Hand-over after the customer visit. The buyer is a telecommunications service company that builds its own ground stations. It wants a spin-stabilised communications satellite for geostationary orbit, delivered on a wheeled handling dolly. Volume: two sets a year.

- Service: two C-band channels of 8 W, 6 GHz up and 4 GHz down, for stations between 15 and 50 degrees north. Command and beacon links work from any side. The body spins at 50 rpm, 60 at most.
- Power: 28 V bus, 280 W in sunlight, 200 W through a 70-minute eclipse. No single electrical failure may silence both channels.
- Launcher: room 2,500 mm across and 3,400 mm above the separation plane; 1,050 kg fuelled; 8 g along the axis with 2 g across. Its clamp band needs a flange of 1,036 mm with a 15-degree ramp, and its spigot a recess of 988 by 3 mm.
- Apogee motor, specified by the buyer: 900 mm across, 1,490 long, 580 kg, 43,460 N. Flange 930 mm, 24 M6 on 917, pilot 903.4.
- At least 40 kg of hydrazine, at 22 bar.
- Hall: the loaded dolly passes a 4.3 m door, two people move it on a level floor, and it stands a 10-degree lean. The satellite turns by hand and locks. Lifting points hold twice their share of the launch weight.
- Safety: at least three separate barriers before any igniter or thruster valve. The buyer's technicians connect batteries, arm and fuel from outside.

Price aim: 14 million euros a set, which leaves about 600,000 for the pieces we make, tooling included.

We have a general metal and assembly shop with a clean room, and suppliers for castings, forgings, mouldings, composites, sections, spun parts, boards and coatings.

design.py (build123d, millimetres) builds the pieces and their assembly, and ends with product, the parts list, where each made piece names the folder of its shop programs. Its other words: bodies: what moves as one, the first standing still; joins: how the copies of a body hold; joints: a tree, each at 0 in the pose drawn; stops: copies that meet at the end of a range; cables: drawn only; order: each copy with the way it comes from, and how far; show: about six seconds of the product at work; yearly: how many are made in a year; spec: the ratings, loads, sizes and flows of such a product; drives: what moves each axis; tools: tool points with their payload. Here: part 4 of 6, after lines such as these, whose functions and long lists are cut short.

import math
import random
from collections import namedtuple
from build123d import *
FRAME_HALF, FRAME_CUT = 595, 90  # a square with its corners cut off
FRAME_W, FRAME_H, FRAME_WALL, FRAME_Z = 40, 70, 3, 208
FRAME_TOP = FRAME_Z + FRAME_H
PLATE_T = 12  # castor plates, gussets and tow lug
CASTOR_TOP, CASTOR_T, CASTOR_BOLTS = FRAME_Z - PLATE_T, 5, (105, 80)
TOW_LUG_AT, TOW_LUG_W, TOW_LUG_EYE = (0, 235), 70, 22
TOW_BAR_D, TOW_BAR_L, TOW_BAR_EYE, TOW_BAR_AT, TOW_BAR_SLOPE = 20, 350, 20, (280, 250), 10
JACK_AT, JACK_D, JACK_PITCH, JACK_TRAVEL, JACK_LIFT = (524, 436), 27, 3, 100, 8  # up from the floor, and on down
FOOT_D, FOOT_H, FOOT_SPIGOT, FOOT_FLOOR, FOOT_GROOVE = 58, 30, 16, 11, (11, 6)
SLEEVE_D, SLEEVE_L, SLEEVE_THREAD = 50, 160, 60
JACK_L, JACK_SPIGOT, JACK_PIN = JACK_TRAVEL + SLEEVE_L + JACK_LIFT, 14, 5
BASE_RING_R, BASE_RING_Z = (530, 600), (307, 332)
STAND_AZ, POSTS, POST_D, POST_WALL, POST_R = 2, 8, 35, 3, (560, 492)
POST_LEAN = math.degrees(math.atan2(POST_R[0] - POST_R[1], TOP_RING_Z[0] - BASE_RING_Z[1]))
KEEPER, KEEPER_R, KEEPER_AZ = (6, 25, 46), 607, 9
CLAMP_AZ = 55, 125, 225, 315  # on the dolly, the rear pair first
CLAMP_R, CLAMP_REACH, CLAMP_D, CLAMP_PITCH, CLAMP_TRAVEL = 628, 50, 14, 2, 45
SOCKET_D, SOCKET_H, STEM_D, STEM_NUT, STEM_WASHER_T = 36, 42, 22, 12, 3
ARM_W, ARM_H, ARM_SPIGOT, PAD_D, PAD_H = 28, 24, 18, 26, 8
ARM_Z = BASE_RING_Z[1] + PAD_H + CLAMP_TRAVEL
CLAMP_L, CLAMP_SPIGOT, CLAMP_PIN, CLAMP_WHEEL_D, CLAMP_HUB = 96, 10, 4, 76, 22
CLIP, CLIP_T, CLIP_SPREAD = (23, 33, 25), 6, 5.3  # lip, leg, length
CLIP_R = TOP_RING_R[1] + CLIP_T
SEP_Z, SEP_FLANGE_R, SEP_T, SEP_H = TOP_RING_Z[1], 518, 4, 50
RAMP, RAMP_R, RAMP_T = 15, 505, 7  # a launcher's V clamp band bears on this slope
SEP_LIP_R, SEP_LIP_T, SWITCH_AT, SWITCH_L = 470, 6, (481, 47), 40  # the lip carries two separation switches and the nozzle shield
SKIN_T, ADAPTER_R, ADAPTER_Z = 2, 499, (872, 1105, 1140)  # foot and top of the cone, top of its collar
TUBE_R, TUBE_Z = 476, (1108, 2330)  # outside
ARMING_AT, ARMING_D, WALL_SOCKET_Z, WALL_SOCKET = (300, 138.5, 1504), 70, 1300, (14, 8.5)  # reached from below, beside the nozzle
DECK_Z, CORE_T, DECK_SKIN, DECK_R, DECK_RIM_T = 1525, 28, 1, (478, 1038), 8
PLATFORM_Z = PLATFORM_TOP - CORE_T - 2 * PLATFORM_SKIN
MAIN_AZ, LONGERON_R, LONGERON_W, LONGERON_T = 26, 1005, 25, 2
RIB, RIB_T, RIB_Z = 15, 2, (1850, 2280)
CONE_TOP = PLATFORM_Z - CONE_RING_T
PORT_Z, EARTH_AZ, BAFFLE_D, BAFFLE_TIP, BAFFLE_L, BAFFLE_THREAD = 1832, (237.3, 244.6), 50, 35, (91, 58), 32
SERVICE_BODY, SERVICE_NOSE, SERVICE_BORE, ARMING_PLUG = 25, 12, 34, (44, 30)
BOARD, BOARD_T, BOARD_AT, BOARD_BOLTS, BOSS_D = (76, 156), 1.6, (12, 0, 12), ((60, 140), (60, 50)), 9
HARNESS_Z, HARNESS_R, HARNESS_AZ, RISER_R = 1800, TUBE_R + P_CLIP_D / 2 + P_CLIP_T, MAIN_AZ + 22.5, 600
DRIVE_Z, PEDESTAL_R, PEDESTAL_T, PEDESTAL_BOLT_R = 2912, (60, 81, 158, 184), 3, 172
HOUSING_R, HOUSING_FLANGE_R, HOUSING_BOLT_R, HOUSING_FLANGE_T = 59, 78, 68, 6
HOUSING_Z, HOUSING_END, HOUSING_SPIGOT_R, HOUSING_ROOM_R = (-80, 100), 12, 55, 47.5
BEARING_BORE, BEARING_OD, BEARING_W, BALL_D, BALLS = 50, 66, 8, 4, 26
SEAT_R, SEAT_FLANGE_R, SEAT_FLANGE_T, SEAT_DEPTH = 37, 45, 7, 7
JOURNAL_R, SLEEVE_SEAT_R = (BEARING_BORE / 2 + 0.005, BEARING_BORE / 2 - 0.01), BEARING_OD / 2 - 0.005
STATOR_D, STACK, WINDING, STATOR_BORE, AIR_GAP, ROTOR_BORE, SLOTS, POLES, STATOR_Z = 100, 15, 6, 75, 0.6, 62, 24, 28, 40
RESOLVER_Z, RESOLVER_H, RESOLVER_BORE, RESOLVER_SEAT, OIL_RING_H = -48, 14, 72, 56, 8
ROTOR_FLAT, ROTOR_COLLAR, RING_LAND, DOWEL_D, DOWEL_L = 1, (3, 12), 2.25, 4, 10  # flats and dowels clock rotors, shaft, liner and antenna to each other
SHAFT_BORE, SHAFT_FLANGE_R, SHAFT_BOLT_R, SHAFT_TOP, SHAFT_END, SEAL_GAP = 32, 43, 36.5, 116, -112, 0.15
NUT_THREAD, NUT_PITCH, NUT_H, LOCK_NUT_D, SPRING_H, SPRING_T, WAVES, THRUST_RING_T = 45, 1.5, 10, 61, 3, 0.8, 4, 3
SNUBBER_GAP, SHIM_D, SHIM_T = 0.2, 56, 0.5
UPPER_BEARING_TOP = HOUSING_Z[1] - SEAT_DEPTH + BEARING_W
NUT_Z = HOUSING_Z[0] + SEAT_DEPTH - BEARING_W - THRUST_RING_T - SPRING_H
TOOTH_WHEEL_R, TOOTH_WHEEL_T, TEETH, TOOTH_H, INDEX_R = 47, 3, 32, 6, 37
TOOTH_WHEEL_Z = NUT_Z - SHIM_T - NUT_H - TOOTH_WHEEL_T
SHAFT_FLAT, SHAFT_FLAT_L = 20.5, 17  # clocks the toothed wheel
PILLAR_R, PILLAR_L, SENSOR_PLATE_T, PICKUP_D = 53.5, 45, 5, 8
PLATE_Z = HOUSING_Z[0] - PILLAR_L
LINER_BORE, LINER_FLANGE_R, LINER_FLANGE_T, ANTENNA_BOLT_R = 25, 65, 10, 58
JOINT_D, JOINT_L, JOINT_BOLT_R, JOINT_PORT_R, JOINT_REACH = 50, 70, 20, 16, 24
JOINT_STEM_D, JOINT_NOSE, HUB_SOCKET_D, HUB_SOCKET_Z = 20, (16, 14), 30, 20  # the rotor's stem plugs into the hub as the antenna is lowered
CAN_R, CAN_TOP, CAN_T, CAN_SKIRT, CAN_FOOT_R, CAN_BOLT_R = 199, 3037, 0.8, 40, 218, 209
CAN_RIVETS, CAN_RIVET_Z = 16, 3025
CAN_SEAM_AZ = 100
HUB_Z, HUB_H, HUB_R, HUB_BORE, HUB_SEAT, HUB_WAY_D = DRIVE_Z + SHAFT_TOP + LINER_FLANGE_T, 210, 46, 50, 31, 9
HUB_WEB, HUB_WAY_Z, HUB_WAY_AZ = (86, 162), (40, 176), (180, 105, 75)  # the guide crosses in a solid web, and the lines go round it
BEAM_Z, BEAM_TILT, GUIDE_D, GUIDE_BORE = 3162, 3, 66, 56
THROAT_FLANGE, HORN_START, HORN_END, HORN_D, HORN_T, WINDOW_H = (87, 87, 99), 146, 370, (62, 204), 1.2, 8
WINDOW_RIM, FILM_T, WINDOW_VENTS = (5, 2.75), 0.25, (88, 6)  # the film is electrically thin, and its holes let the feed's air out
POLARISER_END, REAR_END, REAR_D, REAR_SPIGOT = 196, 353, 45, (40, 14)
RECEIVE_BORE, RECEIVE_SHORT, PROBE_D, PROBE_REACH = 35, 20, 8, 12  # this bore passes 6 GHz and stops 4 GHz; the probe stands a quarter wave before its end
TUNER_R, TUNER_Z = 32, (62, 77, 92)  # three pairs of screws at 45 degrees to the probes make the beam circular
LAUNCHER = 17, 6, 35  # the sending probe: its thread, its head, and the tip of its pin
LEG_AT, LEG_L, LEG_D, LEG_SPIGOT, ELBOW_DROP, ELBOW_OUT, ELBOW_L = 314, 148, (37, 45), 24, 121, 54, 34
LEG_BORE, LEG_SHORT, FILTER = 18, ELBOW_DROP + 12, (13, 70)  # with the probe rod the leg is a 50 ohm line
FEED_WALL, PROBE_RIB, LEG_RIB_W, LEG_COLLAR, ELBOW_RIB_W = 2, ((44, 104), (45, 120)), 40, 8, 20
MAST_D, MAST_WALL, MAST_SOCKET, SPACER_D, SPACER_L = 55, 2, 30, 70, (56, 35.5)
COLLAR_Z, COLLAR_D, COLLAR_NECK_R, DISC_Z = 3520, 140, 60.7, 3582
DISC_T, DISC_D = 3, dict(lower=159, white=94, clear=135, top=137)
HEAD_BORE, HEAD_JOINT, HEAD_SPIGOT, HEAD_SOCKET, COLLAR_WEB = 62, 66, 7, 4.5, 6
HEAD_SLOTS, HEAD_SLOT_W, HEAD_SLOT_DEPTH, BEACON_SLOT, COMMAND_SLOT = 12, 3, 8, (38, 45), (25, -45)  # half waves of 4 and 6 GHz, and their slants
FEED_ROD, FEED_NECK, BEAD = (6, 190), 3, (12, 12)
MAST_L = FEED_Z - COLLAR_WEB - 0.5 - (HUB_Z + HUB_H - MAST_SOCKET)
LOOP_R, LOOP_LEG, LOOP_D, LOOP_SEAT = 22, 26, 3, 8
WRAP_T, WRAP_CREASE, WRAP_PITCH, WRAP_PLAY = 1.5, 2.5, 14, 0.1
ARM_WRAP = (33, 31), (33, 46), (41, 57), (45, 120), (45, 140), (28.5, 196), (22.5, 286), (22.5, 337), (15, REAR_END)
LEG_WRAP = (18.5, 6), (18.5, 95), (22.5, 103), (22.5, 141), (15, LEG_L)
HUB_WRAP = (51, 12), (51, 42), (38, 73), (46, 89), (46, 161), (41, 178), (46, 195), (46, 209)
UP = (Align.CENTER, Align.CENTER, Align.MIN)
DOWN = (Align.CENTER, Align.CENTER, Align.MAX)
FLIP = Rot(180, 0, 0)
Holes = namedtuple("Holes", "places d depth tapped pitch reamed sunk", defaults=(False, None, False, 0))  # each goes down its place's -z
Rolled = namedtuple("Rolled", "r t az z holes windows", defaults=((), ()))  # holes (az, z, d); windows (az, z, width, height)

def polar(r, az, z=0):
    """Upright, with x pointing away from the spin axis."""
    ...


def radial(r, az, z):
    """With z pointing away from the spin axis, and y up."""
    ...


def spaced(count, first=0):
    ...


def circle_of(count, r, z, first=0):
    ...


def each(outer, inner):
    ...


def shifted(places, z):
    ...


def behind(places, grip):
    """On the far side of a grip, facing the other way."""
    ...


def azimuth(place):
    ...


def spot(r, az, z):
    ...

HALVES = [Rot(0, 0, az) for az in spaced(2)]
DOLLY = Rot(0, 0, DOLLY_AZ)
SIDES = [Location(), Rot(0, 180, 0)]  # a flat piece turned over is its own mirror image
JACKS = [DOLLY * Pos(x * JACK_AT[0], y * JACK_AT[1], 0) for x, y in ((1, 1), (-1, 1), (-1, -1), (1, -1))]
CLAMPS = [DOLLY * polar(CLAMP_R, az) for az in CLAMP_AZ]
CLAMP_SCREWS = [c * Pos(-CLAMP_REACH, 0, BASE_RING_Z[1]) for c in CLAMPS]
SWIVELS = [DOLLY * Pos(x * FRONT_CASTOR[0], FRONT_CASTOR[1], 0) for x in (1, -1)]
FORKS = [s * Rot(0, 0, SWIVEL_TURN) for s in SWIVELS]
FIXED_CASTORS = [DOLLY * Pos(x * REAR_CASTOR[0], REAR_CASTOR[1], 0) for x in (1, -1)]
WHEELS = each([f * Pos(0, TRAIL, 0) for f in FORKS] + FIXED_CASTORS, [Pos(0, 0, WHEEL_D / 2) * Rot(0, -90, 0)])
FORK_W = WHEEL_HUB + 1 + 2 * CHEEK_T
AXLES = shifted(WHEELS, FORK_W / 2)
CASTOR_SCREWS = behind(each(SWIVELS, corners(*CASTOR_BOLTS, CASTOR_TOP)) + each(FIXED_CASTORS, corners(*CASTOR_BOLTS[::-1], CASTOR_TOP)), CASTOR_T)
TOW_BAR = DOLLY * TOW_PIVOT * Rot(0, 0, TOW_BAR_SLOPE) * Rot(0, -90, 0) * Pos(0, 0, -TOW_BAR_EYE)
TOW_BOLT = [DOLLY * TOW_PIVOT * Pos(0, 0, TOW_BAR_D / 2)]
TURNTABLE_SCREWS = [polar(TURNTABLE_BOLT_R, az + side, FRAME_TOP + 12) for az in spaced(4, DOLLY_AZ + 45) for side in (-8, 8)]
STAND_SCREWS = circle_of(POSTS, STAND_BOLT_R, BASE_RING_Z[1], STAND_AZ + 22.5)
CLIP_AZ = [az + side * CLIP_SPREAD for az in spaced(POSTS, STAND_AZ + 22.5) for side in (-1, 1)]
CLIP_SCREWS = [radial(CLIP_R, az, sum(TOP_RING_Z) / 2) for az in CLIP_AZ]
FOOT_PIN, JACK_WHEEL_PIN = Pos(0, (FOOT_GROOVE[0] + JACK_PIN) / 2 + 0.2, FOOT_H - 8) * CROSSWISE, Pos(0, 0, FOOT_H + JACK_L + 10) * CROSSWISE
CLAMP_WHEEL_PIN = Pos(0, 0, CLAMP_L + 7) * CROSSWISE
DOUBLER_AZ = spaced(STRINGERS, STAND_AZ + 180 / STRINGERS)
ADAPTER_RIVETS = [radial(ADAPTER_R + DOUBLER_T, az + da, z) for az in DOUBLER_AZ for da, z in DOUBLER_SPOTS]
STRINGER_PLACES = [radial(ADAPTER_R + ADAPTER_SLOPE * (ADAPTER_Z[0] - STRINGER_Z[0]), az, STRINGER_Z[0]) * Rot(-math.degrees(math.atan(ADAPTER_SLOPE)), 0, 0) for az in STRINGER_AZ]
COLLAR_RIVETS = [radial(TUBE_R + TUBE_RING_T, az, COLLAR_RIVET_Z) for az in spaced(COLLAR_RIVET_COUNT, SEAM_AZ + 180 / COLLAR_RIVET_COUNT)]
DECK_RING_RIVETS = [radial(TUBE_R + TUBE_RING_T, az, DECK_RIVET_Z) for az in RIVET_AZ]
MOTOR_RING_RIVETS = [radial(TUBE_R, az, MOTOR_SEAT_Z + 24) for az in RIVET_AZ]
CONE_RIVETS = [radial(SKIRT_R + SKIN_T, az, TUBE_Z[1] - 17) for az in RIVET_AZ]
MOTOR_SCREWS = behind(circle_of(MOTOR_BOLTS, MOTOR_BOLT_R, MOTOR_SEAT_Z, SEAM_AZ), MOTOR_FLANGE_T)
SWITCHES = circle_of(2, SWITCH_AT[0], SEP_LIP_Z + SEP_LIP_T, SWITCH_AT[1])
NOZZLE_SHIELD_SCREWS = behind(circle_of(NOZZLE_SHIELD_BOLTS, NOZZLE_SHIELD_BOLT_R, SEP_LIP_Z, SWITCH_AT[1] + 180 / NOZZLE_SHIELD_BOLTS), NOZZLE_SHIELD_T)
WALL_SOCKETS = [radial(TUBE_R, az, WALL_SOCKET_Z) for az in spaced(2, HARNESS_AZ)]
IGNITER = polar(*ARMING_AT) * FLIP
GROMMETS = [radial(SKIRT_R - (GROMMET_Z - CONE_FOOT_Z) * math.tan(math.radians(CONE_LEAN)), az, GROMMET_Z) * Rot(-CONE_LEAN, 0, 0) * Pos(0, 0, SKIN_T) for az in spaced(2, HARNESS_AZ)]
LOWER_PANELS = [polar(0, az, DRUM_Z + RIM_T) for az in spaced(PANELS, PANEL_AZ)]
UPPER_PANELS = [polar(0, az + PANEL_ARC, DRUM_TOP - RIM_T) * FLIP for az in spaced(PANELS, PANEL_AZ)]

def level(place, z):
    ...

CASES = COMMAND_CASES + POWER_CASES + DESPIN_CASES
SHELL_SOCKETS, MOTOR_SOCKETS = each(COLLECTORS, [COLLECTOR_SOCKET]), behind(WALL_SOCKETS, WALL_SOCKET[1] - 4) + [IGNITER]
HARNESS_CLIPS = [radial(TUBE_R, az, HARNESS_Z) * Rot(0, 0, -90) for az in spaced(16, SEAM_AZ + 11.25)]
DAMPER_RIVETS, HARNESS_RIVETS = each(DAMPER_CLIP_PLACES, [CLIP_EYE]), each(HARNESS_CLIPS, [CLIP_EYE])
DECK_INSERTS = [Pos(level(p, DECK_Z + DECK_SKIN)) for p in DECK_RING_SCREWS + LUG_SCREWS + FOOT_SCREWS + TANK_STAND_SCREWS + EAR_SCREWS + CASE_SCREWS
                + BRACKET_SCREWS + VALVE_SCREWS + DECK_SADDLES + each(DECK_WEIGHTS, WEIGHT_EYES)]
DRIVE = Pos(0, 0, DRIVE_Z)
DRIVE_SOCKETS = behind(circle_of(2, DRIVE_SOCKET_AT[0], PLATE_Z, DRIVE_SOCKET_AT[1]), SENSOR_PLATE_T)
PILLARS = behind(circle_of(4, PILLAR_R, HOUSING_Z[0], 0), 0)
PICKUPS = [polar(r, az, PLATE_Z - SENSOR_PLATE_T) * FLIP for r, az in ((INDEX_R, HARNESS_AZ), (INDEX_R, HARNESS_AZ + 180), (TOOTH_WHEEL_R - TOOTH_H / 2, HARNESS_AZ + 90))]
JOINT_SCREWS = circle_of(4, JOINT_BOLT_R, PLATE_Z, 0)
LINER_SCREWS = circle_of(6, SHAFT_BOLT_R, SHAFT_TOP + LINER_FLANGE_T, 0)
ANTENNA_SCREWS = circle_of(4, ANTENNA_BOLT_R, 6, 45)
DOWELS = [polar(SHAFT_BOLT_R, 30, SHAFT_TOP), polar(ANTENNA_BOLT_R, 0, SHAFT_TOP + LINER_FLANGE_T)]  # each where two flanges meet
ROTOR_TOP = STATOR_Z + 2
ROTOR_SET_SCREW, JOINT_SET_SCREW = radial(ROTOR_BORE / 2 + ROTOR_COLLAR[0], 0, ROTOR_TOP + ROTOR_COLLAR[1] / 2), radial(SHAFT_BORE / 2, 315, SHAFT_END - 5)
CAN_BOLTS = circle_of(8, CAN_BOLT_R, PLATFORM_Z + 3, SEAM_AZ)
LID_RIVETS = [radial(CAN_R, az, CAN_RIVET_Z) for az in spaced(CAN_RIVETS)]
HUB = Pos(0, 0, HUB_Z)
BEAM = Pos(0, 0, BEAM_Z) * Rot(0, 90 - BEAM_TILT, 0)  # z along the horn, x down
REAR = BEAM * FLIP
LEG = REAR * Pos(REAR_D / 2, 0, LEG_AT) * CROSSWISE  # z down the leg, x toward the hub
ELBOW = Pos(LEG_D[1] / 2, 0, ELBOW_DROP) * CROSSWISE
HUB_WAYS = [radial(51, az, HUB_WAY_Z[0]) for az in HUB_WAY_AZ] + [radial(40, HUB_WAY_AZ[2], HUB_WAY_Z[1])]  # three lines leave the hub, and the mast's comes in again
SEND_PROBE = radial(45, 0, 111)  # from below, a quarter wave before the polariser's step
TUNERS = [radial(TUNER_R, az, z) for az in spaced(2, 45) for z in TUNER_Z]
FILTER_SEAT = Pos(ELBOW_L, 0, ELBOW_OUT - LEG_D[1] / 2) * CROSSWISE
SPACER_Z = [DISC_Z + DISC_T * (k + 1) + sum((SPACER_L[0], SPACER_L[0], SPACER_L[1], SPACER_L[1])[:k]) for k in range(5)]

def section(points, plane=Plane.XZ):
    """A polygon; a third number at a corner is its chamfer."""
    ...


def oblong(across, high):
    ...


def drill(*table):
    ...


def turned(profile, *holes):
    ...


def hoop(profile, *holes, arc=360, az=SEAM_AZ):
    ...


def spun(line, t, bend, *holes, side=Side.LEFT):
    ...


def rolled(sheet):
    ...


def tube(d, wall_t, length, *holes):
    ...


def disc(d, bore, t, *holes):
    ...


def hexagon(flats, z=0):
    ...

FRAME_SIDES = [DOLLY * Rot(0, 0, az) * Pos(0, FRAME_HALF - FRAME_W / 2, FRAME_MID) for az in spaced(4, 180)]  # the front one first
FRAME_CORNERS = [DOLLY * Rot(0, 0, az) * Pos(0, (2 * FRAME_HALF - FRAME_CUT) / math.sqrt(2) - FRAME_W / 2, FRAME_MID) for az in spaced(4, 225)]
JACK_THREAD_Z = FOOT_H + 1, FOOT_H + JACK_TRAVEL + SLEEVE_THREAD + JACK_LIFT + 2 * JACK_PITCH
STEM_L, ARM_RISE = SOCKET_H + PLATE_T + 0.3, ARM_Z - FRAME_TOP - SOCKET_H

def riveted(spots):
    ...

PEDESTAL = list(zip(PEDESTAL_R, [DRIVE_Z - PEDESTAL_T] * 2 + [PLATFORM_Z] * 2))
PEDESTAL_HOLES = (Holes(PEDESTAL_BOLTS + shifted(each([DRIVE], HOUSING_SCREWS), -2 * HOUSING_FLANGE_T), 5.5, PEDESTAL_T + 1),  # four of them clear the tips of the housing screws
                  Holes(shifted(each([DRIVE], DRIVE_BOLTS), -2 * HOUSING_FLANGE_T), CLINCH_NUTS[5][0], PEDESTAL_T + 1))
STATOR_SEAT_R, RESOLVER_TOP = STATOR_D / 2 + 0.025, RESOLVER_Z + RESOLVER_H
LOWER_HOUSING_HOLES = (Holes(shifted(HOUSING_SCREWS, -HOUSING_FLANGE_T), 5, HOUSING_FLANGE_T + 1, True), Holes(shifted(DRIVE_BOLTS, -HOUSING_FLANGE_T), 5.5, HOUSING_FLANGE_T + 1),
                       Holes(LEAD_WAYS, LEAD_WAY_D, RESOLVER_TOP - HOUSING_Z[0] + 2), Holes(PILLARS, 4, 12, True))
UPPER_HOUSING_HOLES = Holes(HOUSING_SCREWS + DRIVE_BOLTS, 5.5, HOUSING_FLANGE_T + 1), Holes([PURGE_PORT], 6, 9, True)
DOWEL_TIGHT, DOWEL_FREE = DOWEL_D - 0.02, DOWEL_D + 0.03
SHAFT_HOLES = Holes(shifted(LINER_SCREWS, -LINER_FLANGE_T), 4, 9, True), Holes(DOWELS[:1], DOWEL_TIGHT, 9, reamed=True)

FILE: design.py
LINER_HOLES = (Holes(LINER_SCREWS, 4.5, LINER_FLANGE_T + 1), Holes(shifted(ANTENNA_SCREWS, SHAFT_TOP + LINER_FLANGE_T - 6), 5, LINER_FLANGE_T + 1, True), Holes([JOINT_SET_SCREW], 3, 5, True),
               Holes(shifted(DOWELS[:1], LINER_FLANGE_T), DOWEL_FREE, LINER_FLANGE_T + 1, reamed=True), Holes(DOWELS[1:], DOWEL_TIGHT, LINER_FLANGE_T + 1, reamed=True))
ROTOR_HUB_HOLE = Holes([ROTOR_SET_SCREW], 4, 10, True)
NUT_HOLES = Holes(behind(circle_of(2, 27.5, 0), 0), 3, 5)  # for a pin spanner, from below
SENSOR_PLATE_HOLES = tuple(Holes([Pos(level(p, SENSOR_PLATE_T)) for p in places], d, SENSOR_PLATE_T + 1, bool(pitch), pitch)
                           for places, d, pitch in ((PICKUPS, PICKUP_D, 1), (DRIVE_SOCKETS, 16, 1.5), (PILLARS + JOINT_SCREWS, 4.5, None)))
ROTOR_HUB_FLATS = (RESOLVER_SEAT / 2 - ROTOR_FLAT, RESOLVER_Z - 2, RESOLVER_TOP), (ROTOR_BORE / 2 - ROTOR_FLAT, STATOR_Z - STACK - 2, ROTOR_TOP)  # from the axis; from and to
SHAFT_FLATS = (SHAFT_FLAT, SHAFT_END, SHAFT_END + SHAFT_FLAT_L), (BEARING_BORE / 2 - ROTOR_FLAT, ROTOR_TOP, ROTOR_TOP + ROTOR_COLLAR[1])


def flats(table):
    for x, low, high in table:
        with Locations((x, 0, low)):
            Box(10, 2 * x, high - low, align=(Align.MIN, Align.CENTER, Align.MIN), mode=Mode.SUBTRACT)


def flat_in_bore(bore, low, high):
    with Locations((bore / 2 - ROTOR_FLAT + 0.03, 0, low)):
        Box(2 * ROTOR_FLAT, bore / 3, high - low, align=(Align.MIN, Align.CENTER, Align.MIN))


def make_pedestal():
    return spun(PEDESTAL, PEDESTAL_T, 3 * PEDESTAL_T, *PEDESTAL_HOLES)


def make_lower_housing():
    low, t = HOUSING_Z[0], HOUSING_FLANGE_T
    return turned([(SEAT_R, low, 0.5), (HOUSING_R, low, 1), (HOUSING_R, 0), (HOUSING_FLANGE_R, 0, 0.5), (HOUSING_FLANGE_R, t, 0.5), (HOUSING_SPIGOT_R, t, 0.5), (HOUSING_SPIGOT_R, RESOLVER_TOP),
                   (STATOR_SEAT_R, RESOLVER_TOP, 0.5), (STATOR_SEAT_R, RESOLVER_Z), (HOUSING_ROOM_R, RESOLVER_Z), (HOUSING_ROOM_R, low + HOUSING_END), (SEAT_R, low + HOUSING_END)], *LOWER_HOUSING_HOLES)


def make_upper_housing():
    high, t, spigot = HOUSING_Z[1], HOUSING_FLANGE_T, HOUSING_SPIGOT_R - 0.02
    return turned([(STATOR_SEAT_R, 1, 0.5), (spigot, 1, 0.5), (spigot, t), (HOUSING_FLANGE_R, t, 0.5), (HOUSING_FLANGE_R, 2 * t, 0.5), (HOUSING_SPIGOT_R, 2 * t), (HOUSING_SPIGOT_R, high, 1),
                   (SEAT_R, high, 0.5), (SEAT_R, high - HOUSING_END), (HOUSING_ROOM_R, high - HOUSING_END), (HOUSING_ROOM_R, STATOR_Z), (STATOR_SEAT_R, STATOR_Z)], *UPPER_HOUSING_HOLES)


def make_bearing_sleeve():
    """Bonded in, since a press fit would close its thin seat on the bearing."""
    outside, seat = SEAT_R - 0.03, SLEEVE_SEAT_R
    return turned([(seat - 1.75, -HOUSING_END), (outside, -HOUSING_END, 0.5), (outside, 0), (SEAT_FLANGE_R, 0, 0.3), (SEAT_FLANGE_R, SEAT_FLANGE_T, 0.5), (seat, SEAT_FLANGE_T, 0.5), (seat, -SEAT_DEPTH), (seat - 1.75, -SEAT_DEPTH)])


BALL_CIRCLE = (BEARING_BORE + BEARING_OD) / 4


def bearing_ring(inner, outer):
    with BuildPart() as ring:
        with BuildSketch(Plane.XZ):
            with Locations(((inner + outer) / 2, BEARING_W / 2)):
                Rectangle(outer - inner, BEARING_W)
            chamfer(vertices(), 0.3)
            with Locations((BALL_CIRCLE, BEARING_W / 2)):
                Circle(0.52 * BALL_D, mode=Mode.SUBTRACT)
        revolve(axis=Axis.Z)
    return ring.part


def make_bearing_outer_ring():
    return bearing_ring(BALL_CIRCLE + 0.3 * BALL_D, BEARING_OD / 2)


def make_bearing_inner_ring():
    return bearing_ring(BEARING_BORE / 2, BALL_CIRCLE - 0.3 * BALL_D)


def make_bearing_balls():
    with BuildPart() as balls:
        revolve(section(oblong((BALL_CIRCLE - 0.7, BALL_CIRCLE + 0.7), (BEARING_W / 2 - 0.8, BEARING_W / 2 + 2.4))), Axis.Z)  # the cage
        with Locations(*circle_of(BALLS, BALL_CIRCLE, BEARING_W / 2)):
            Sphere(BALL_D / 2)
    return balls.part


def make_drive_shaft():
    (tight, free), step = JOURNAL_R, UPPER_BEARING_TOP - BEARING_W
    thread, collar, bore = NUT_THREAD / 2, BEARING_OD / 2 - SEAL_GAP, SHAFT_BORE / 2
    profile = ([(bore, SHAFT_END), (thread, SHAFT_END, 1), (thread, NUT_Z - 2.5), (thread - 1.2, NUT_Z - 2.5), (thread - 1.2, NUT_Z), (free, NUT_Z, 0.3), (free, step - 1), (tight, step),
                (tight, UPPER_BEARING_TOP), (tight + RING_LAND, UPPER_BEARING_TOP), (tight + RING_LAND, UPPER_BEARING_TOP + 1), (collar, UPPER_BEARING_TOP + 1), (collar, SHAFT_TOP - 8), (SHAFT_FLANGE_R, SHAFT_TOP - 8, 0.5),
                (SHAFT_FLANGE_R, SHAFT_TOP, 0.5), (bore, SHAFT_TOP, 0.8)])
    with BuildPart() as shaft:
        revolve(section(profile), Axis.Z)
        flats(SHAFT_FLATS)
        drill(*SHAFT_HOLES)
    return shaft.part


def make_liner():
    r, end, top = SHAFT_BORE / 2 - 0.05, SHAFT_END - 10, SHAFT_TOP + LINER_FLANGE_T
    return turned([(LINER_BORE / 2, end), (r, end, 0.5), (r, SHAFT_TOP), (LINER_FLANGE_R, SHAFT_TOP, 0.5), (LINER_FLANGE_R, top, 0.5), (LINER_BORE / 2, top)], *LINER_HOLES)


def rotor_hub_profile():
    """Each rotor has its shoulder, and the nose stops on the upper bearing's inner ring."""
    (_, low, step), (_, foot, top) = ROTOR_HUB_FLATS
    bore, small, waist, seat, collar = BEARING_BORE / 2 + 0.025, RESOLVER_SEAT / 2 - 0.025, ROTOR_BORE / 2 - ROTOR_FLAT - 0.1, ROTOR_BORE / 2 - 0.025, ROTOR_BORE / 2 + ROTOR_COLLAR[0]
    nose, high = BEARING_BORE / 2 + RING_LAND, UPPER_BEARING_TOP - BEARING_W
    return [(bore, low, 0.5), (small, low, 0.5), (small, step), (waist, step), (waist, foot), (seat, foot, 0.5), (seat, top), (collar, top), (collar, top + ROTOR_COLLAR[1], 0.5),
            (nose, top + ROTOR_COLLAR[1]), (nose, high, 0.3), (bore, high, 0.5)]


def make_rotor_hub():
    with BuildPart() as hub:
        revolve(section(rotor_hub_profile()), Axis.Z)
        flats(ROTOR_HUB_FLATS)
        drill(ROTOR_HUB_HOLE)
    return hub.part


def make_motor_stack():
    with BuildPart() as stack:
        revolve(section([(STATOR_BORE / 2, 0), (STATOR_D / 2, 0, 0.3), (STATOR_D / 2, STACK), (STATOR_BORE / 2, STACK)]), Axis.Z)
        with PolarLocations(STATOR_BORE / 2, SLOTS):
            Box(2.4, 1.2, STACK, align=UP, mode=Mode.SUBTRACT)
    return stack.part


def make_motor_windings():
    inner, outer = STATOR_BORE / 2 + 1.3, HOUSING_ROOM_R - 1
    with BuildPart() as windings:
        for root, tip in ((0, -WINDING), (STACK, STACK + WINDING)):
            revolve(section([(inner, root), (outer, root), (outer, tip, 1.8), (inner, tip, 1.8)]), Axis.Z)
        with Locations(*[p for z in (-WINDING, STACK + WINDING) for p in circle_of(SLOTS, (inner + outer) / 2, z)]):
            Box(outer - inner + 2, 1.2, 1.5 * WINDING, mode=Mode.SUBTRACT)
    return windings.part


def make_motor_rotor():
    r = STATOR_BORE / 2 - AIR_GAP
    with BuildPart() as rotor:
        revolve(section([(ROTOR_BORE / 2, -2, 0.3), (r, -2), (r, STACK + 2), (ROTOR_BORE / 2, STACK + 2)]), Axis.Z)
        with Locations(*circle_of(POLES, r, STACK / 2)):
            Box(6, 0.5, STACK + 4, mode=Mode.SUBTRACT)
        flat_in_bore(ROTOR_BORE, -2, STACK + 2)
    return rotor.part


def make_resolver_stator():
    return turned([(RESOLVER_BORE / 2, 0), (STATOR_D / 2, 0, 0.3), (STATOR_D / 2, RESOLVER_H), (RESOLVER_BORE / 2, RESOLVER_H)])


def make_resolver_rotor():
    with BuildPart() as rotor:
        revolve(section([(RESOLVER_SEAT / 2, 0), (RESOLVER_BORE / 2 - 0.5, 0), (RESOLVER_BORE / 2 - 0.5, RESOLVER_H), (RESOLVER_SEAT / 2, RESOLVER_H, 0.3)]), Axis.Z)
        flat_in_bore(RESOLVER_SEAT, 0, RESOLVER_H)
    return rotor.part


def make_oil_ring():
    return disc(2 * HOUSING_ROOM_R - 1, 2 * SEAT_R + 2, OIL_RING_H)


def make_wave_spring():
    t, turns = SPRING_T, [math.radians(az) for az in spaced(12 * WAVES)]
    crest = lambda r: Edge.make_spline([(r * math.cos(a), r * math.sin(a), (SPRING_H - t) / 2 * (1 + math.cos(WAVES * a))) for a in turns], periodic=True)
    with BuildPart() as spring:
        extrude(Face.make_surface_from_curves(crest(BEARING_BORE / 2 + 0.3), crest(BEARING_BORE / 2 + 2.8)), amount=t, dir=(0, 0, 1))
    return spring.part


def make_thrust_ring():
    bore, r, land, t = BEARING_BORE / 2 + 0.025, BEARING_OD / 2 - SEAL_GAP, BEARING_BORE / 2 + RING_LAND, THRUST_RING_T
    return turned([(bore, 0), (r, 0), (r, t - 0.5), (land, t - 0.5), (land, t), (bore, t, 0.3)])


def make_preload_shim():
    return disc(SHIM_D, NUT_THREAD + 0.1, SHIM_T)


def make_shaft_nut():
    r, recess, rim = BEARING_OD / 2 - SEAL_GAP, SHIM_D / 2 + 0.25, NUT_H + SHIM_T + SPRING_H - SNUBBER_GAP
    return turned([(NUT_THREAD / 2, 0), (r, 0, 0.5), (r, rim, 0.3), (recess, rim, 0.3), (recess, NUT_H), (NUT_THREAD / 2, NUT_H)], NUT_HOLES)


def make_lock_nut():
    return turned([(NUT_THREAD / 2, 0), (LOCK_NUT_D / 2, 0, 0.5), (LOCK_NUT_D / 2, NUT_H, 0.5), (NUT_THREAD / 2, NUT_H)], NUT_HOLES)


def make_toothed_wheel():
    with BuildPart() as wheel:
        with BuildSketch():
            Circle(TOOTH_WHEEL_R)
            with PolarLocations(TOOTH_WHEEL_R, TEETH):
                Rectangle(2 * TOOTH_H, 4.5, mode=Mode.SUBTRACT)
            with Locations((INDEX_R - 1.5, 0)):
                Circle(2.5, mode=Mode.SUBTRACT)  # the index
            Circle(NUT_THREAD / 2 + 0.15, mode=Mode.SUBTRACT)
            with Locations((SHAFT_FLAT + 0.15, 0)):
                Rectangle(5, NUT_THREAD / 2, align=(Align.MIN, Align.CENTER))
        extrude(amount=TOOTH_WHEEL_T)
    return wheel.part


def make_pillar():
    with BuildPart() as pillar:
        extrude(hexagon(7), PILLAR_L)
        Cylinder(2, 8, align=DOWN)
        drill(Holes([Pos(0, 0, PILLAR_L)], 4, 10))
    return pillar.part


def make_sensor_plate():
    return disc(2 * HOUSING_R, LINER_BORE + 2, SENSOR_PLATE_T, *SENSOR_PLATE_HOLES)


PICKUP_L = TOOTH_WHEEL_Z - 0.5 - PLATE_Z + SENSOR_PLATE_T


def make_pickup():
    with BuildPart() as pickup:
        Cylinder(PICKUP_D / 2, PICKUP_L, align=DOWN)
        extrude(hexagon(11), 8)
    return pickup.part


def make_joint_stator():
    with BuildPart() as stator:
        Cylinder(JOINT_D / 2, JOINT_L, align=DOWN)
        with Locations(*circle_of(6, JOINT_PORT_R, 0, HARNESS_AZ)):
            Cylinder(4, JOINT_L + 10, align=DOWN)  # two coaxial ports to each channel
        drill(Holes([Location()], LINER_BORE + 0.1, 40.1), Holes([Pos(level(p, 0)) for p in JOINT_SCREWS], 4, 10))
    return stator.part


def make_joint_rotor():
    r, stem, nose, top = LINER_BORE / 2 - 0.05, JOINT_STEM_D / 2, JOINT_NOSE[0] / 2 - 0.05, HUB_Z + HUB_SOCKET_Z - 0.5 - (DRIVE_Z + PLATE_Z - SENSOR_PLATE_T)
    return turned([(0, -40), (r, -40), (r, JOINT_REACH, 1), (stem, JOINT_REACH), (stem, top), (nose, top), (nose, top + JOINT_NOSE[1], 1), (0, top + JOINT_NOSE[1])])


# ======== Antenna

CAN_IN = CAN_R - 2 * CAN_T - 0.05
CAN_SKIN = Rolled(CAN_IN, CAN_T, (CAN_SEAM_AZ, CAN_SEAM_AZ + 360), (PLATFORM_Z + 3, CAN_TOP - 5), riveted((CAN_SEAM_AZ + (azimuth(p) - CAN_SEAM_AZ) % 360, CAN_RIVET_Z) for p in LID_RIVETS))
CAN_LID = [(LINER_FLANGE_R + 6, CAN_TOP - CAN_T), (CAN_R - CAN_T, CAN_TOP - CAN_T), (CAN_R - CAN_T, CAN_TOP - CAN_SKIRT)]
CAN_FOOT = [(CAN_IN - 3, PLATFORM_Z), (CAN_FOOT_R, PLATFORM_Z), (CAN_FOOT_R, PLATFORM_Z + 3), (CAN_IN - 0.05, PLATFORM_Z + 3), (CAN_IN - 0.05, PLATFORM_Z + 22), (CAN_IN - 3, PLATFORM_Z + 22)]
CAN_FOOT_HOLES, CAN_LID_HOLES = Holes(CAN_BOLTS, 4.5, 4), Holes(LID_RIVETS, 3.1, CAN_T + 1)


def make_can_skin():
    return rolled(CAN_SKIN)


def make_can_lid():
    return spun(CAN_LID, CAN_T, 3, CAN_LID_HOLES)


def make_can_foot():
    return hoop(CAN_FOOT, CAN_FOOT_HOLES)


HUB_PROFILE = [(LINER_FLANGE_R + 0.03, -3), (LINER_FLANGE_R + 4, -3, 0.5), (LINER_FLANGE_R + 4, 6, 0.5), (51, 6), (51, 42), (37, 72), (37, 74), (HUB_R, 90), (HUB_R, 160), (40, 172), (40, 184),
               (HUB_R, 196), (HUB_R, HUB_H, 1), (MAST_D / 2 + 0.1, HUB_H, 0.5), (MAST_D / 2 + 0.1, HUB_H - MAST_SOCKET), (HUB_BORE / 2, HUB_H - MAST_SOCKET),
               (HUB_BORE / 2, HUB_WEB[1]), (0, HUB_WEB[1]), (0, HUB_WEB[0]), (HUB_BORE / 2, HUB_WEB[0]), (HUB_BORE / 2, 76), (43, 38), (43, 0), (LINER_FLANGE_R + 0.03, 0)]
HUB_SOCKETS = [HUB.inverse() * end * Pos(0, 0, HUB_SEAT) for end in (BEAM, REAR)]
HUB_HOLES = Holes(ANTENNA_SCREWS, 5.5, 7), Holes(shifted(HUB_WAYS, 3), HUB_WAY_D, 23), Holes([polar(ANTENNA_BOLT_R, 0, 6)], DOWEL_FREE, 7, reamed=True)


def make_hub():
    with BuildPart() as hub:
        revolve(section(HUB_PROFILE), Axis.Z)
        with Locations(*HUB_SOCKETS):
            Cylinder(GUIDE_D / 2 + 0.1, HUB_R, align=UP, mode=Mode.SUBTRACT)
            Cylinder(GUIDE_BORE / 2, HUB_SEAT + 1, align=DOWN, mode=Mode.SUBTRACT)
        drill(*HUB_HOLES)
    return hub.part


def make_hub_bush():
    return turned([(2.75, -8), (HUB_WAY_D / 2 - 0.1, -8, 0.4), (HUB_WAY_D / 2 - 0.1, 1), (2.75, 1)])


def make_hub_socket():
    flange, r = HUB_BORE / 2 - 0.05, HUB_SOCKET_D / 2
    with BuildPart() as socket:
        revolve(section([(JOINT_NOSE[0] / 2, HUB_SOCKET_Z, 1), (r, HUB_SOCKET_Z), (r, HUB_WEB[0] - 10), (flange, HUB_WEB[0] - 10), (flange, HUB_WEB[0], 0.5), (0, HUB_WEB[0]),
                         (0, HUB_SOCKET_Z + JOINT_NOSE[1]), (JOINT_NOSE[0] / 2, HUB_SOCKET_Z + JOINT_NOSE[1])]), Axis.Z)
        with Locations(*[radial(r - 2, az, HUB_WAY_Z[0]) for az in HUB_WAY_AZ]):
            Cylinder(3, 8, align=UP)  # coaxial ports
    return socket.part


def make_throat():
    d, start, end = THROAT_FLANGE
    return turned([(GUIDE_BORE / 2, HUB_SEAT), (GUIDE_D / 2, HUB_SEAT, 0.8), (GUIDE_D / 2, start), (d / 2, start, 3), (d / 2, end, 3), (GUIDE_D / 2, end), (HORN_D[0] / 2 + 1, HORN_START), (GUIDE_BORE / 2, HORN_START)])


HORN = [(GUIDE_BORE / 2, HORN_START + HORN_T), (HORN_D[0] / 2, HORN_START + HORN_T), (HORN_D[1] / 2 - HORN_T, HORN_END - WINDOW_H), (HORN_D[1] / 2 - HORN_T, HORN_END)]


def make_horn():
    return spun(HORN, HORN_T, 2.5, side=Side.RIGHT)


WINDOW_R = HORN_D[1] / 2 + 2.5


def make_window_rim():
    r, (land, high) = HORN_D[1] / 2, WINDOW_RIM
    return turned([(r + 0.1, 2 - WINDOW_H), (WINDOW_R, 2 - WINDOW_H), (WINDOW_R, high, 0.5), (r - land, high), (r - land, 0), (r + 0.1, 0)])


def make_horn_window():
    return disc(2 * WINDOW_R - 1, 0, FILM_T, Holes(circle_of(4, WINDOW_VENTS[0], FILM_T, 45), WINDOW_VENTS[1], 1))


POLARISER_HOLES = Holes([SEND_PROBE], 8, LAUNCHER[0] + 2, True, 1), Holes(shifted(TUNERS, 3), 4, TUNER_R + 4 - GUIDE_BORE / 2, True)


def make_polariser():
    socket, floor = REAR_SPIGOT[0] / 2, POLARISER_END - REAR_SPIGOT[1] - 0.5
    guide, neck, taper = GUIDE_BORE / 2 + FEED_WALL, socket + FEED_WALL, (135, 150)
    return turned([(GUIDE_BORE / 2, HUB_SEAT), (GUIDE_D / 2, HUB_SEAT, 0.8), (GUIDE_D / 2, PROBE_RIB[0][1]), *PROBE_RIB, (guide, PROBE_RIB[1][1]), (guide, taper[0] + 1), (neck, taper[1] - 2),
                   (neck, POLARISER_END), (socket, POLARISER_END, 0.5), (socket, floor), (RECEIVE_BORE / 2, floor), (RECEIVE_BORE / 2, taper[1]), (GUIDE_BORE / 2, taper[0])], *POLARISER_HOLES)


REAR_ARM_HOLE = Holes([REAR.inverse() * LEG], LEG_SPIGOT, REAR_D / 2)
ARM_WAIST = POLARISER_END + 2 * FEED_WALL, LEG_AT - LEG_RIB_W / 2


def make_rear_arm():
    bore, spigot, start, short = RECEIVE_BORE / 2, REAR_SPIGOT[0] / 2 - 0.1, POLARISER_END - REAR_SPIGOT[1], LEG_AT + RECEIVE_SHORT
    rib, waist, end = REAR_D / 2, bore + FEED_WALL, short + 1.5 * FEED_WALL
    return turned([(bore, start), (spigot, start, 0.5), (spigot, POLARISER_END), (rib, POLARISER_END), (rib, ARM_WAIST[0]), (waist, ARM_WAIST[0] + rib - waist), (waist, ARM_WAIST[1] - rib + waist),
                   (rib, ARM_WAIST[1]), (rib, end, 2), (0, end), (0, short), (bore, short)], REAR_ARM_HOLE)


LEG_HOLE, GUIDE_WALL = Holes([ELBOW], 12, LEG_D[1] / 2, True, 1), (REAR_D - RECEIVE_BORE) / 2
PROBE_ROD, ELBOW_RIB = (-GUIDE_WALL - PROBE_REACH, LEG_L), (ELBOW_DROP - ELBOW_RIB_W / 2, ELBOW_DROP + ELBOW_RIB_W / 2)


def make_feed_leg():
    spigot, bore, seat = LEG_SPIGOT / 2 - 0.1, LEG_BORE / 2, PROBE_D / 2 + 0.05
    collar, waist, rib = LEG_D[0] / 2, bore + FEED_WALL, LEG_D[1] / 2
    return turned([(bore, -GUIDE_WALL), (spigot, -GUIDE_WALL, 0.5), (spigot, 0), (collar, 0, 1), (collar, LEG_COLLAR), (waist, LEG_COLLAR + collar - waist), (waist, ELBOW_RIB[0]),
                   (rib, ELBOW_RIB[0]), (rib, ELBOW_RIB[1]), (waist, ELBOW_RIB[1]), (waist, LEG_L, 1), (seat, LEG_L), (seat, LEG_SHORT), (bore, LEG_SHORT)], LEG_HOLE)


def make_probe_rod():
    return turned(oblong((0, PROBE_D / 2), PROBE_ROD))


def make_elbow():
    out = ELBOW_OUT - LEG_D[1] / 2
    with BuildPart() as elbow:
        Cylinder(6, 10, align=DOWN)
        Cylinder(1, (LEG_D[1] - PROBE_D) / 2, align=DOWN)  # its sprung pin touches the probe rod
        Cylinder(8, out, align=UP)
        with Locations((0, 0, out)):
            Box(22, 22, 22)
        with Locations(FILTER_SEAT):
            Cylinder(9, ELBOW_L, align=DOWN)
        drill(Holes([FILTER_SEAT], 10, 8))
    return elbow.part


def make_receive_filter():
    return turned([(0, -7), (5, -7, 0.5), (5, 0), (FILTER[0] / 2, 0), (FILTER[0] / 2, FILTER[1], 1), (0, FILTER[1])])


def make_mast_tube():
    return tube(MAST_D, MAST_WALL, MAST_L)


COLLAR_H = DISC_Z - COLLAR_Z
COLLAR_FLOOR = COLLAR_H - HEAD_SOCKET - COLLAR_WEB
HEAD_PLUG_R, HEAD_SEAT_R = HEAD_JOINT / 2 - 0.05, HEAD_JOINT / 2 + 0.05


def make_mast_collar():
    plug, bore, floor = COLLAR_NECK_R, MAST_D / 2 + 0.1, COLLAR_H - HEAD_SOCKET
    return turned([(plug - 2.5, -10), (plug, -10, 0.5), (plug, 0), (plug + 3, 0), (COLLAR_D / 2, 14), (COLLAR_D / 2, 26), (50, 42), (SPACER_D / 2, 42), (SPACER_D / 2, COLLAR_H), (HEAD_SEAT_R, COLLAR_H, 0.3),
                   (HEAD_SEAT_R, floor), (6, floor), (6, COLLAR_FLOOR), (bore, COLLAR_FLOOR), (bore, 38.5, 0.5), (49, 38.5), (plug - 2.5, 31)])


def make_send_probe():
    barrel, head, tip = LAUNCHER
    with BuildPart() as probe:
        extrude(hexagon(10), head)
        Cylinder(4, barrel, align=DOWN)
        Cylinder(1.5, tip, align=DOWN)
    return probe.part


def make_feed_through():
    with BuildPart() as feed:
        extrude(hexagon(16), FEED_NECK)
        Cylinder(6, COLLAR_WEB + 4, align=DOWN)
        Cylinder(1.5, FEED_NECK + 6, align=UP)  # the core, in its insulator
    return feed.part


def make_feed_rod():
    d, length = FEED_ROD
    return turned([(1.5, 0), (d / 2, 0), (d / 2, length, 0.5), (0, length), (0, 9), (1.5, 9)])


def make_feed_bead():
    (d, high), bore = BEAD, FEED_ROD[0] / 2 + 0.05
    return turned([(bore, -high / 2), (d / 2 - 0.05, -high / 2), (d / 2 - 0.05, high / 2, 0.5), (0, high / 2), (0, 0), (bore, 0)])


def make_disc(kind):
    return disc(DISC_D[kind], HEAD_JOINT + 0.3, DISC_T)


def make_spacer(length):
    bore = HEAD_BORE / 2
    return turned([(bore, -HEAD_SPIGOT), (HEAD_PLUG_R, -HEAD_SPIGOT, 0.5), (HEAD_PLUG_R, 0), (SPACER_D / 2, 0), (SPACER_D / 2, length), (HEAD_SEAT_R, length, 0.3), (HEAD_SEAT_R, length - HEAD_SOCKET), (bore, length - HEAD_SOCKET)])


def slot_places(length, slot):
    return [radial(SPACER_D / 2, az, (length - HEAD_SOCKET) / 2) * Rot(0, 0, slot[1]) for az in spaced(HEAD_SLOTS)]


def make_slotted_ring(length, slot):
    with BuildPart() as ring:
        add(make_spacer(length))
        with BuildSketch(*[Plane(place) for place in slot_places(length, slot)]):
            SlotOverall(slot[0], HEAD_SLOT_W)
        extrude(amount=-HEAD_SLOT_DEPTH, mode=Mode.SUBTRACT)
    return ring.part


MAST_CAP_HOLES = Holes(circle_of(2, LOOP_R, 4), LOOP_D + 0.1, LOOP_SEAT + 1)
BEAD_SEAT = 4 - HEAD_SPIGOT


def make_mast_cap():
    seat = BEAD[0] / 2 + 0.05
    return turned([(0, BEAD_SEAT), (seat, BEAD_SEAT), (seat, -HEAD_SPIGOT), (HEAD_PLUG_R, -HEAD_SPIGOT, 0.5), (HEAD_PLUG_R, 0), (SPACER_D / 2, 0), (SPACER_D / 2, 4, 1), (0, 4)], MAST_CAP_HOLES)


def make_tip_loop():
    with BuildPart() as loop:
        with BuildLine(Plane.XZ) as path:
            Line((LOOP_R, 0), (LOOP_R, LOOP_LEG))
            CenterArc((0, LOOP_LEG), LOOP_R, 0, 180)
            Line((-LOOP_R, LOOP_LEG), (-LOOP_R, 0))
        with BuildSketch():
            with Locations((LOOP_R, 0)):
                Circle(LOOP_D / 2)
        sweep(path=path.wire())
    return loop.part

def make_wrap(line, facets, *holes, closed=False, from_hub=False):
    """Foil round a line, creased at random; it may be closed over the line's end, and trimmed to the hub at its start."""
    crease, rows = random.Random(facets), [line[0]]
    for (r0, z0), (r1, z1) in zip(line, line[1:]):
        steps = max(round((z1 - z0) / WRAP_PITCH), 1)
        rows += [(r0 + (r1 - r0) * k / steps, z0 + (z1 - z0) * k / steps) for k in range(1, steps + 1)]
    (first_r, first), (last_r, last) = line[0], line[-1]
    rows += [(0.7 * last_r, last + WRAP_T + WRAP_CREASE)] * closed
    room = [(first_r, first - 1), *line] + [(last_r, last + 1)] * (not closed)
    with BuildPart() as wrap:
        for row, (r, z) in enumerate(rows):
            outside = (r + WRAP_T) / math.cos(math.pi / facets)
            with BuildSketch(Plane.XY.offset(z)):
                Polygon(*[spot(outside + crease.uniform(0, WRAP_CREASE), az + crease.uniform(-60, 60) / facets, 0) for az in spaced(facets, row % 2 * 90 / facets)], align=None)
        loft(ruled=True)
        revolve(section([(0, first - 1), *((r + WRAP_PLAY, z) for r, z in room), (0, room[-1][1])]), Axis.Z, mode=Mode.SUBTRACT)
        if from_hub:
            Cylinder(HUB_R + WRAP_T + WRAP_CREASE + 3, HUB_H, rotation=(0, 90, 0), mode=Mode.SUBTRACT)
        drill(*holes)
    return wrap.part


def opening(places, d, depth=5):
    """Through a wrap, where something stands on the piece under it."""
    return Holes(shifted(places, 12), d, 12 + depth)


def make_hub_wrap():
    return make_wrap(HUB_WRAP, 17, opening(shifted(HUB_SOCKETS, HUB_R - HUB_SEAT), GUIDE_D + 1, 20), opening(HUB_WAYS, HUB_WAY_D + 3))


def make_arm_wrap():
    return make_wrap(ARM_WRAP, 15, opening([SEND_PROBE], 14), opening(REAR_ARM_HOLE.places, LEG_D[0] + 1, 12), closed=True, from_hub=True)


def make_leg_wrap():
    return make_wrap(LEG_WRAP, 11, opening([ELBOW], 18), closed=True)


# ======== Bill of materials

STEEL, BAR, STAINLESS, TITANIUM = "mild steel S235", "free-cutting steel 11SMnPb30", "stainless steel 303", "titanium grade 2"
ALLOY, SHEET, HARD_ALLOY = "aluminium 6061-T6", "aluminium 5052-H32", "aluminium 7075-T6"
RED, BLACK, WHITE, DARK, BRIGHT, GOLD, COPPER, DYED = "#d8340f paint", "blackened steel", "#efe6d8 paint", "#3a302c paint", "aluminium", "gold", "copper", "#b06a40 anodised"
MIRROR = "polished aluminium"
ONE = [Location()]
Entry = namedtuple("Entry", "places data")


def made(places, material, finish=BRIGHT, **more):
    return Entry(places, dict(material=material, finish=finish, **more))


def bought(places, name, finish=None, grams=None, *threads, **more):
    data = dict(bought=name, finish=finish, grams=grams, threads=[t for group in threads for t in group], **more)
    return Entry(places, {key: value for key, value in data.items() if value})


def thread(places, d, pitch, length, male=False):
    """Threads that run down each place's -z."""
    return [{"male": male, "d": d, "pitch": pitch, "from": tuple(p.position), "to": tuple((p * Pos(0, 0, -length)).position)} for p in places]


def socket_thread(place):
    return thread([place * Pos(0, 0, 4)], 12, 1, 9)


def up(*heights):
    return [Pos(0, 0, z) for z in heights]


TURNTABLE, SWIVEL_CASTOR, CASTOR_WHEEL = "ball-race turntable 1196 x 29, 3 t", "swivel castor bracket for wheel 180, 700 kg", "castor wheel 180 x 50, iron centre, solid tread, 700 kg"
DRIVE_BEARING, TORQUE_MOTOR = "thin-section angular contact ball bearing 50 x 66 x 8, stainless", "frameless brushless motor 100 x 15 with two windings, each 28 V, 0.216 N m/A, 2.3 A peak"
RESOLVER, ROTARY_JOINT = "dual-wound pancake resolver 100 x 14, bore 56 with a flat, primaries 80 ohm 35 mH, ratio 0.5", "three-channel coaxial rotary joint with hybrids and blind-mate stem, C band"
PIPE_HEATER, SOCKET, PLUG = "line heater in silicone lagging 8, with thermostat and thermal fuse, 28 V 1.5 W", "keyed M12 panel socket with leads, M16 x 1.5, 2 to 12 poles", "keyed M12 cable plug, 2 to 12 poles"
INSERT, SLEEVE = "potted sandwich insert M5 x 28, through, self-locking", "potted sandwich sleeve 5.5 x 28"
CELLS = "solar cell blanket, silicon under glass, with blocking diodes, 32 V, 1.4 A facing the Sun, 0.44 A over a turn"
UNDER_FRAME, STAND_POSTS = DOLLY * Pos(0, 0, CASTOR_TOP + PLATE_T / 2), [polar(POST_R[0], az, BASE_RING_Z[1]) for az in spaced(POSTS, STAND_AZ)]
GUSSETS = each([DOLLY * Pos(0, 0, FRAME_TOP - PLATE_T / 2)], each(HALVES, SIDES))
STEM_FEET = each(CLAMPS, [Pos(0, 0, FRAME_TOP + SOCKET_H - STEM_L) * FLIP])
PANEL_PLACES, DECK_FACES = LOWER_PANELS + UPPER_PANELS, up(0, CORE_T + DECK_SKIN)
JOINT = DRIVE * Pos(0, 0, PLATE_Z - SENSOR_PLATE_T)
BAFFLE_THREADS = thread(up(-2.5), BAFFLE_THREAD, 1, 10.5, True)
NUT_THREADS = thread(up(NUT_H), NUT_THREAD, NUT_PITCH, NUT_H)
BOARDS = each(CASES, [Pos(*BOARD_AT)])
DISCS = up(*(z - DISC_T for z in SPACER_Z))
LIQUID_SHIM, BLANKET = "liquid shim of epoxy resin, filled with aluminium, poured in place", "multi-layer insulation blanket, gilded polyimide, cut to shape, its layers tied to an earth tab"
BLANKET_LAYERS = "polyimide film on polyester fabric"  # a net keeps the films apart
ARMING_THREAD = thread(ONE, SERVICE_BORE, 1.5, SERVICE_NOSE - 1, True)
SOCKET_THREADS, PLUG_THREAD = thread(ONE, 16, 1.5, 15, True) + thread(up(4), 12, 1, 9), thread(ONE, 12, 1, 8.5, True)

PARTS = {
    "Frame front": made(FRAME_SIDES[:1], STEEL, RED),
    "Frame side": made(FRAME_SIDES[1:], STEEL, RED),
    "Frame corner": made(FRAME_CORNERS, STEEL, RED),
    "Front castor plate": made(each([UNDER_FRAME], SIDES), STEEL, RED),
    "Rear castor plate": made(each([UNDER_FRAME], SIDES), STEEL, RED),
    "Rear gusset": made(GUSSETS[:2], STEEL, "black paint"),
    "Front gusset": made(GUSSETS[2:], STEEL, "black paint"),
    "Keeper": made([DOLLY * polar(KEEPER_R, az + side * KEEPER_AZ, FRAME_TOP) for az in CLAMP_AZ for side in (-1, 1)], STEEL, RED),
    "Tow lug": made([DOLLY * Pos(TOW_LUG_AT[0], -FRAME_HALF, TOW_LUG_AT[1])], STEEL, RED),
    "Tow bar": made([TOW_BAR], "alloy steel 42CrMo4", RED),
    "Tow bush": made(behind(TOW_BOLT, TOW_BAR_D), STEEL, RED),
    "Tow bolt": bought(TOW_BOLT, "ISO4017 M8x70"),
    "Tow nut": bought(behind(TOW_BOLT, TOW_BAR_D + FRAME_W), "ISO7040 M8"),
    "Swivel plate": bought(SWIVELS, SWIVEL_CASTOR, RED, 900, material="steel"),
    "Swivel fork": bought(FORKS, SWIVEL_CASTOR, RED, 850, material="steel"),
    "Fixed castor": bought(FIXED_CASTORS, "fixed castor bracket for wheel 180, 700 kg", RED, 1400, material="steel"),
    "Castor screw": bought(CASTOR_SCREWS, "ISO4017 M10x16"),
    "Wheel centre": bought(WHEELS, CASTOR_WHEEL, RED, 2900, material="cast iron"),
    "Wheel tread": bought(WHEELS, CASTOR_WHEEL, "#6a2a12 plastic", 560, material="polyurethane"),
    "Axle": bought(AXLES, "ISO4017 M16x95"),
    "Axle nut": bought(behind(AXLES, FORK_W), "ISO7040 M16"),
    "Jack sleeve": made(shifted(JACKS, FOOT_H + JACK_TRAVEL), STEEL, RED, threads=thread(up(SLEEVE_THREAD), JACK_D, JACK_PITCH, SLEEVE_THREAD)),
    "Jack screw": made(JACKS, BAR, BLACK, threads=thread(up(JACK_THREAD_Z[1]), JACK_D, JACK_PITCH, JACK_THREAD_Z[1] - JACK_THREAD_Z[0], True)),
    "Jack foot": made(JACKS, BAR, BLACK),
    "Foot pin": bought(each(JACKS, [FOOT_PIN]), "spring pin ISO 8752 5x26", BLACK, 3),
    "Jack handwheel": bought(shifted(JACKS, FOOT_H + JACK_L), "spoked handwheel 100, bore 14", "chrome", 450, material="cast iron"),
    "Jack pin": bought(each(JACKS, [JACK_WHEEL_PIN]), "spring pin ISO 8752 5x28", BLACK, 3),
    "Turntable outer ring": bought(ONE, TURNTABLE, RED, 19500, material="steel"),
    "Turntable inner ring": bought(ONE, TURNTABLE, RED, 21500, thread(shifted(STAND_SCREWS, BASE_RING_Z[0] - BASE_RING_Z[1]), 8, 1.25, 20), material="steel"),
    "Turntable screw": bought(TURNTABLE_SCREWS, "ISO4762 M8x20"),
    "Base ring": made(ONE, STEEL, RED),
    "Post": made(each(STAND_POSTS, [Rot(0, -POST_LEAN, 0)]), STEEL, RED),
    "Top ring": made(ONE, STEEL, RED),
    "Stand screw": bought(STAND_SCREWS, "ISO4017 M8x40"),
    "Clamp socket": made(shifted(CLAMPS, FRAME_TOP), STEEL, RED),
    "Clamp post": made(shifted(CLAMPS, FRAME_TOP + SOCKET_H), STEEL, BLACK),
    "Clamp arm": made(shifted(CLAMPS, ARM_Z), STEEL, BLACK, threads=thread([Pos(-CLAMP_REACH, 0, ARM_H)], CLAMP_D, CLAMP_PITCH, ARM_H)),
    "Clamp screw": made(CLAMP_SCREWS, BAR, BLACK, threads=thread(up(CLAMP_L), CLAMP_D, CLAMP_PITCH, CLAMP_L - PAD_H - 4, True)),
    "Clamp handwheel": bought(shifted(CLAMP_SCREWS, CLAMP_L), "spoked handwheel 76, bore 10", "chrome", 200, material="cast iron"),
    "Clamp pin": bought(each(CLAMP_SCREWS, [CLAMP_WHEEL_PIN]), "spring pin ISO 8752 4x20", BLACK, 1),
    "Stem washer": bought(STEM_FEET, "large washer ISO 7093 M12, 37 x 3", "zinc steel", 22, material="steel"),
    "Stem nut": bought(shifted(STEM_FEET, STEM_WASHER_T), "ISO7040 M12"),
    "Flange clip": made([polar(CLIP_R, az, SEP_Z + RAMP_T + CLIP_T) * Rot(0, 180, 0) for az in CLIP_AZ], ALLOY),
    "Clip screw": bought(CLIP_SCREWS, "ISO10642 M6x16"),

    "Separation ring": made(ONE, ALLOY),
    "Separation switch": bought(SWITCHES, "sealed plunger switch M12 x 1, plunger 8 long, closed when free, open when pressed in by 1.5 to 6, 28 V 5 A", "steel", 35, thread(ONE, 12, 1, SEP_LIP_T - 0.5, True)),
    "Adapter cone": made(ONE, SHEET, DARK),
    "Doubler": made([Rot(0, 0, az) for az in DOUBLER_AZ], SHEET),
    "Adapter rivet": bought(ADAPTER_RIVETS, "RIVET 3x7.8", BRIGHT, material="aluminium"),
    "Stringer": made(STRINGER_PLACES, SHEET, DARK),
    "Tube half": made(HALVES, SHEET),
    "Collar rivet": bought(COLLAR_RIVETS, "RIVET 6x7.9", "steel", material="titanium"),
    "Strut ring": made(HALVES, ALLOY),
    "Tube ring": made(HALVES, ALLOY),
    "Deck ring rivet": bought(DECK_RING_RIVETS, "RIVET 6x5", "steel", material="titanium"),
    "Motor ring": made(ONE, ALLOY),
    "Motor ring rivet": bought(MOTOR_RING_RIVETS, "RIVET 6x6.8", "steel", material="titanium"),
    "Tube rib": made([radial(TUBE_R, az, sum(RIB_Z) / 2) * Pos(-RIB / 2, 0, 0) for az in spaced(16, MAIN_AZ + 11.25)], ALLOY),
    "Support cone": made(ONE, SHEET),
    "Cone rivet": bought(CONE_RIVETS, "RIVET 5x4.8", BRIGHT, material="aluminium"),
    "Cone ring": made(up(CONE_TOP), SHEET),
    "Foot shim": bought(ONE, LIQUID_SHIM, "grey plastic", 160, material="epoxy resin"),
    "Collar shim": bought(ONE, LIQUID_SHIM, "grey plastic", 90, material="epoxy resin"),
    "Ring shim": bought(ONE, LIQUID_SHIM, "grey plastic", 135, material="epoxy resin"),
    "Skirt shim": bought(ONE, LIQUID_SHIM, "grey plastic", 100, material="epoxy resin"),
    "Wall socket": bought(WALL_SOCKETS, "keyed M12 bulkhead feed-through, M16 x 1.5, 8 poles", "steel", 30, thread(ONE, 16, 1.5, WALL_SOCKET[1], True),
                          thread(up(WALL_SOCKET[0]) + behind(ONE, WALL_SOCKET[1]), 12, 1, 9)),
    "Wall nut": bought(behind(WALL_SOCKETS, SKIN_T + 0.15), "lock nut M16 x 1.5, 20 x 4", "steel", 5, thread(up(4), 16, 1.5, 4)),
    "Grommet": bought(GROMMETS, "cable grommet 19 for hole 25", "black rubber", 2, material="silicone"),
    "Harness clip": bought(HARNESS_CLIPS, "cushioned P-clip 25", "steel", 14),
    "Harness rivet": bought(HARNESS_RIVETS, "RIVET 5x3.6", BRIGHT, material="aluminium"),
    "Apogee motor": bought(ONE, "solid apogee motor 900 x 1490, 1,432 kN s, loaded, with 28 V safe-and-arm device", "#4b3a26 plastic", 580000, socket_thread(IGNITER), material="glass fibre"),
    "Motor screw": bought(MOTOR_SCREWS, "ISO4762 M6x20"),
    "Motor plug": bought(shifted(MOTOR_SOCKETS, 4), PLUG, "steel", 30, PLUG_THREAD),
    "Case blanket": bought(ONE, BLANKET, GOLD, 520, material=BLANKET_LAYERS),
    "Dome blanket": bought(ONE, BLANKET, GOLD, 290, material=BLANKET_LAYERS),
    "Nozzle shield": made(ONE, TITANIUM, "steel"),
    "Nozzle shield screw": bought(NOZZLE_SHIELD_SCREWS, "ISO7380 M3x6"),

    "Deck skin A": made(DECK_FACES, SHEET, "black paint"),
    "Deck skin B": made(DECK_FACES, SHEET, "black paint"),
    "Deck core A": bought(ONE, "aluminium honeycomb core 28 thick, 50 kg/m3, cut to shape", BRIGHT, 1800),
    "Deck core B": bought(ONE, "aluminium honeycomb core 28 thick, 50 kg/m3, cut to shape", BRIGHT, 1800),
    "Deck rim A": made(ONE, ALLOY),
    "Deck rim B": made(ONE, ALLOY),
    "Deck insert": bought(DECK_INSERTS, INSERT, BRIGHT, 9, thread(up(CORE_T), 5, 0.8, CORE_T), material="aluminium"),
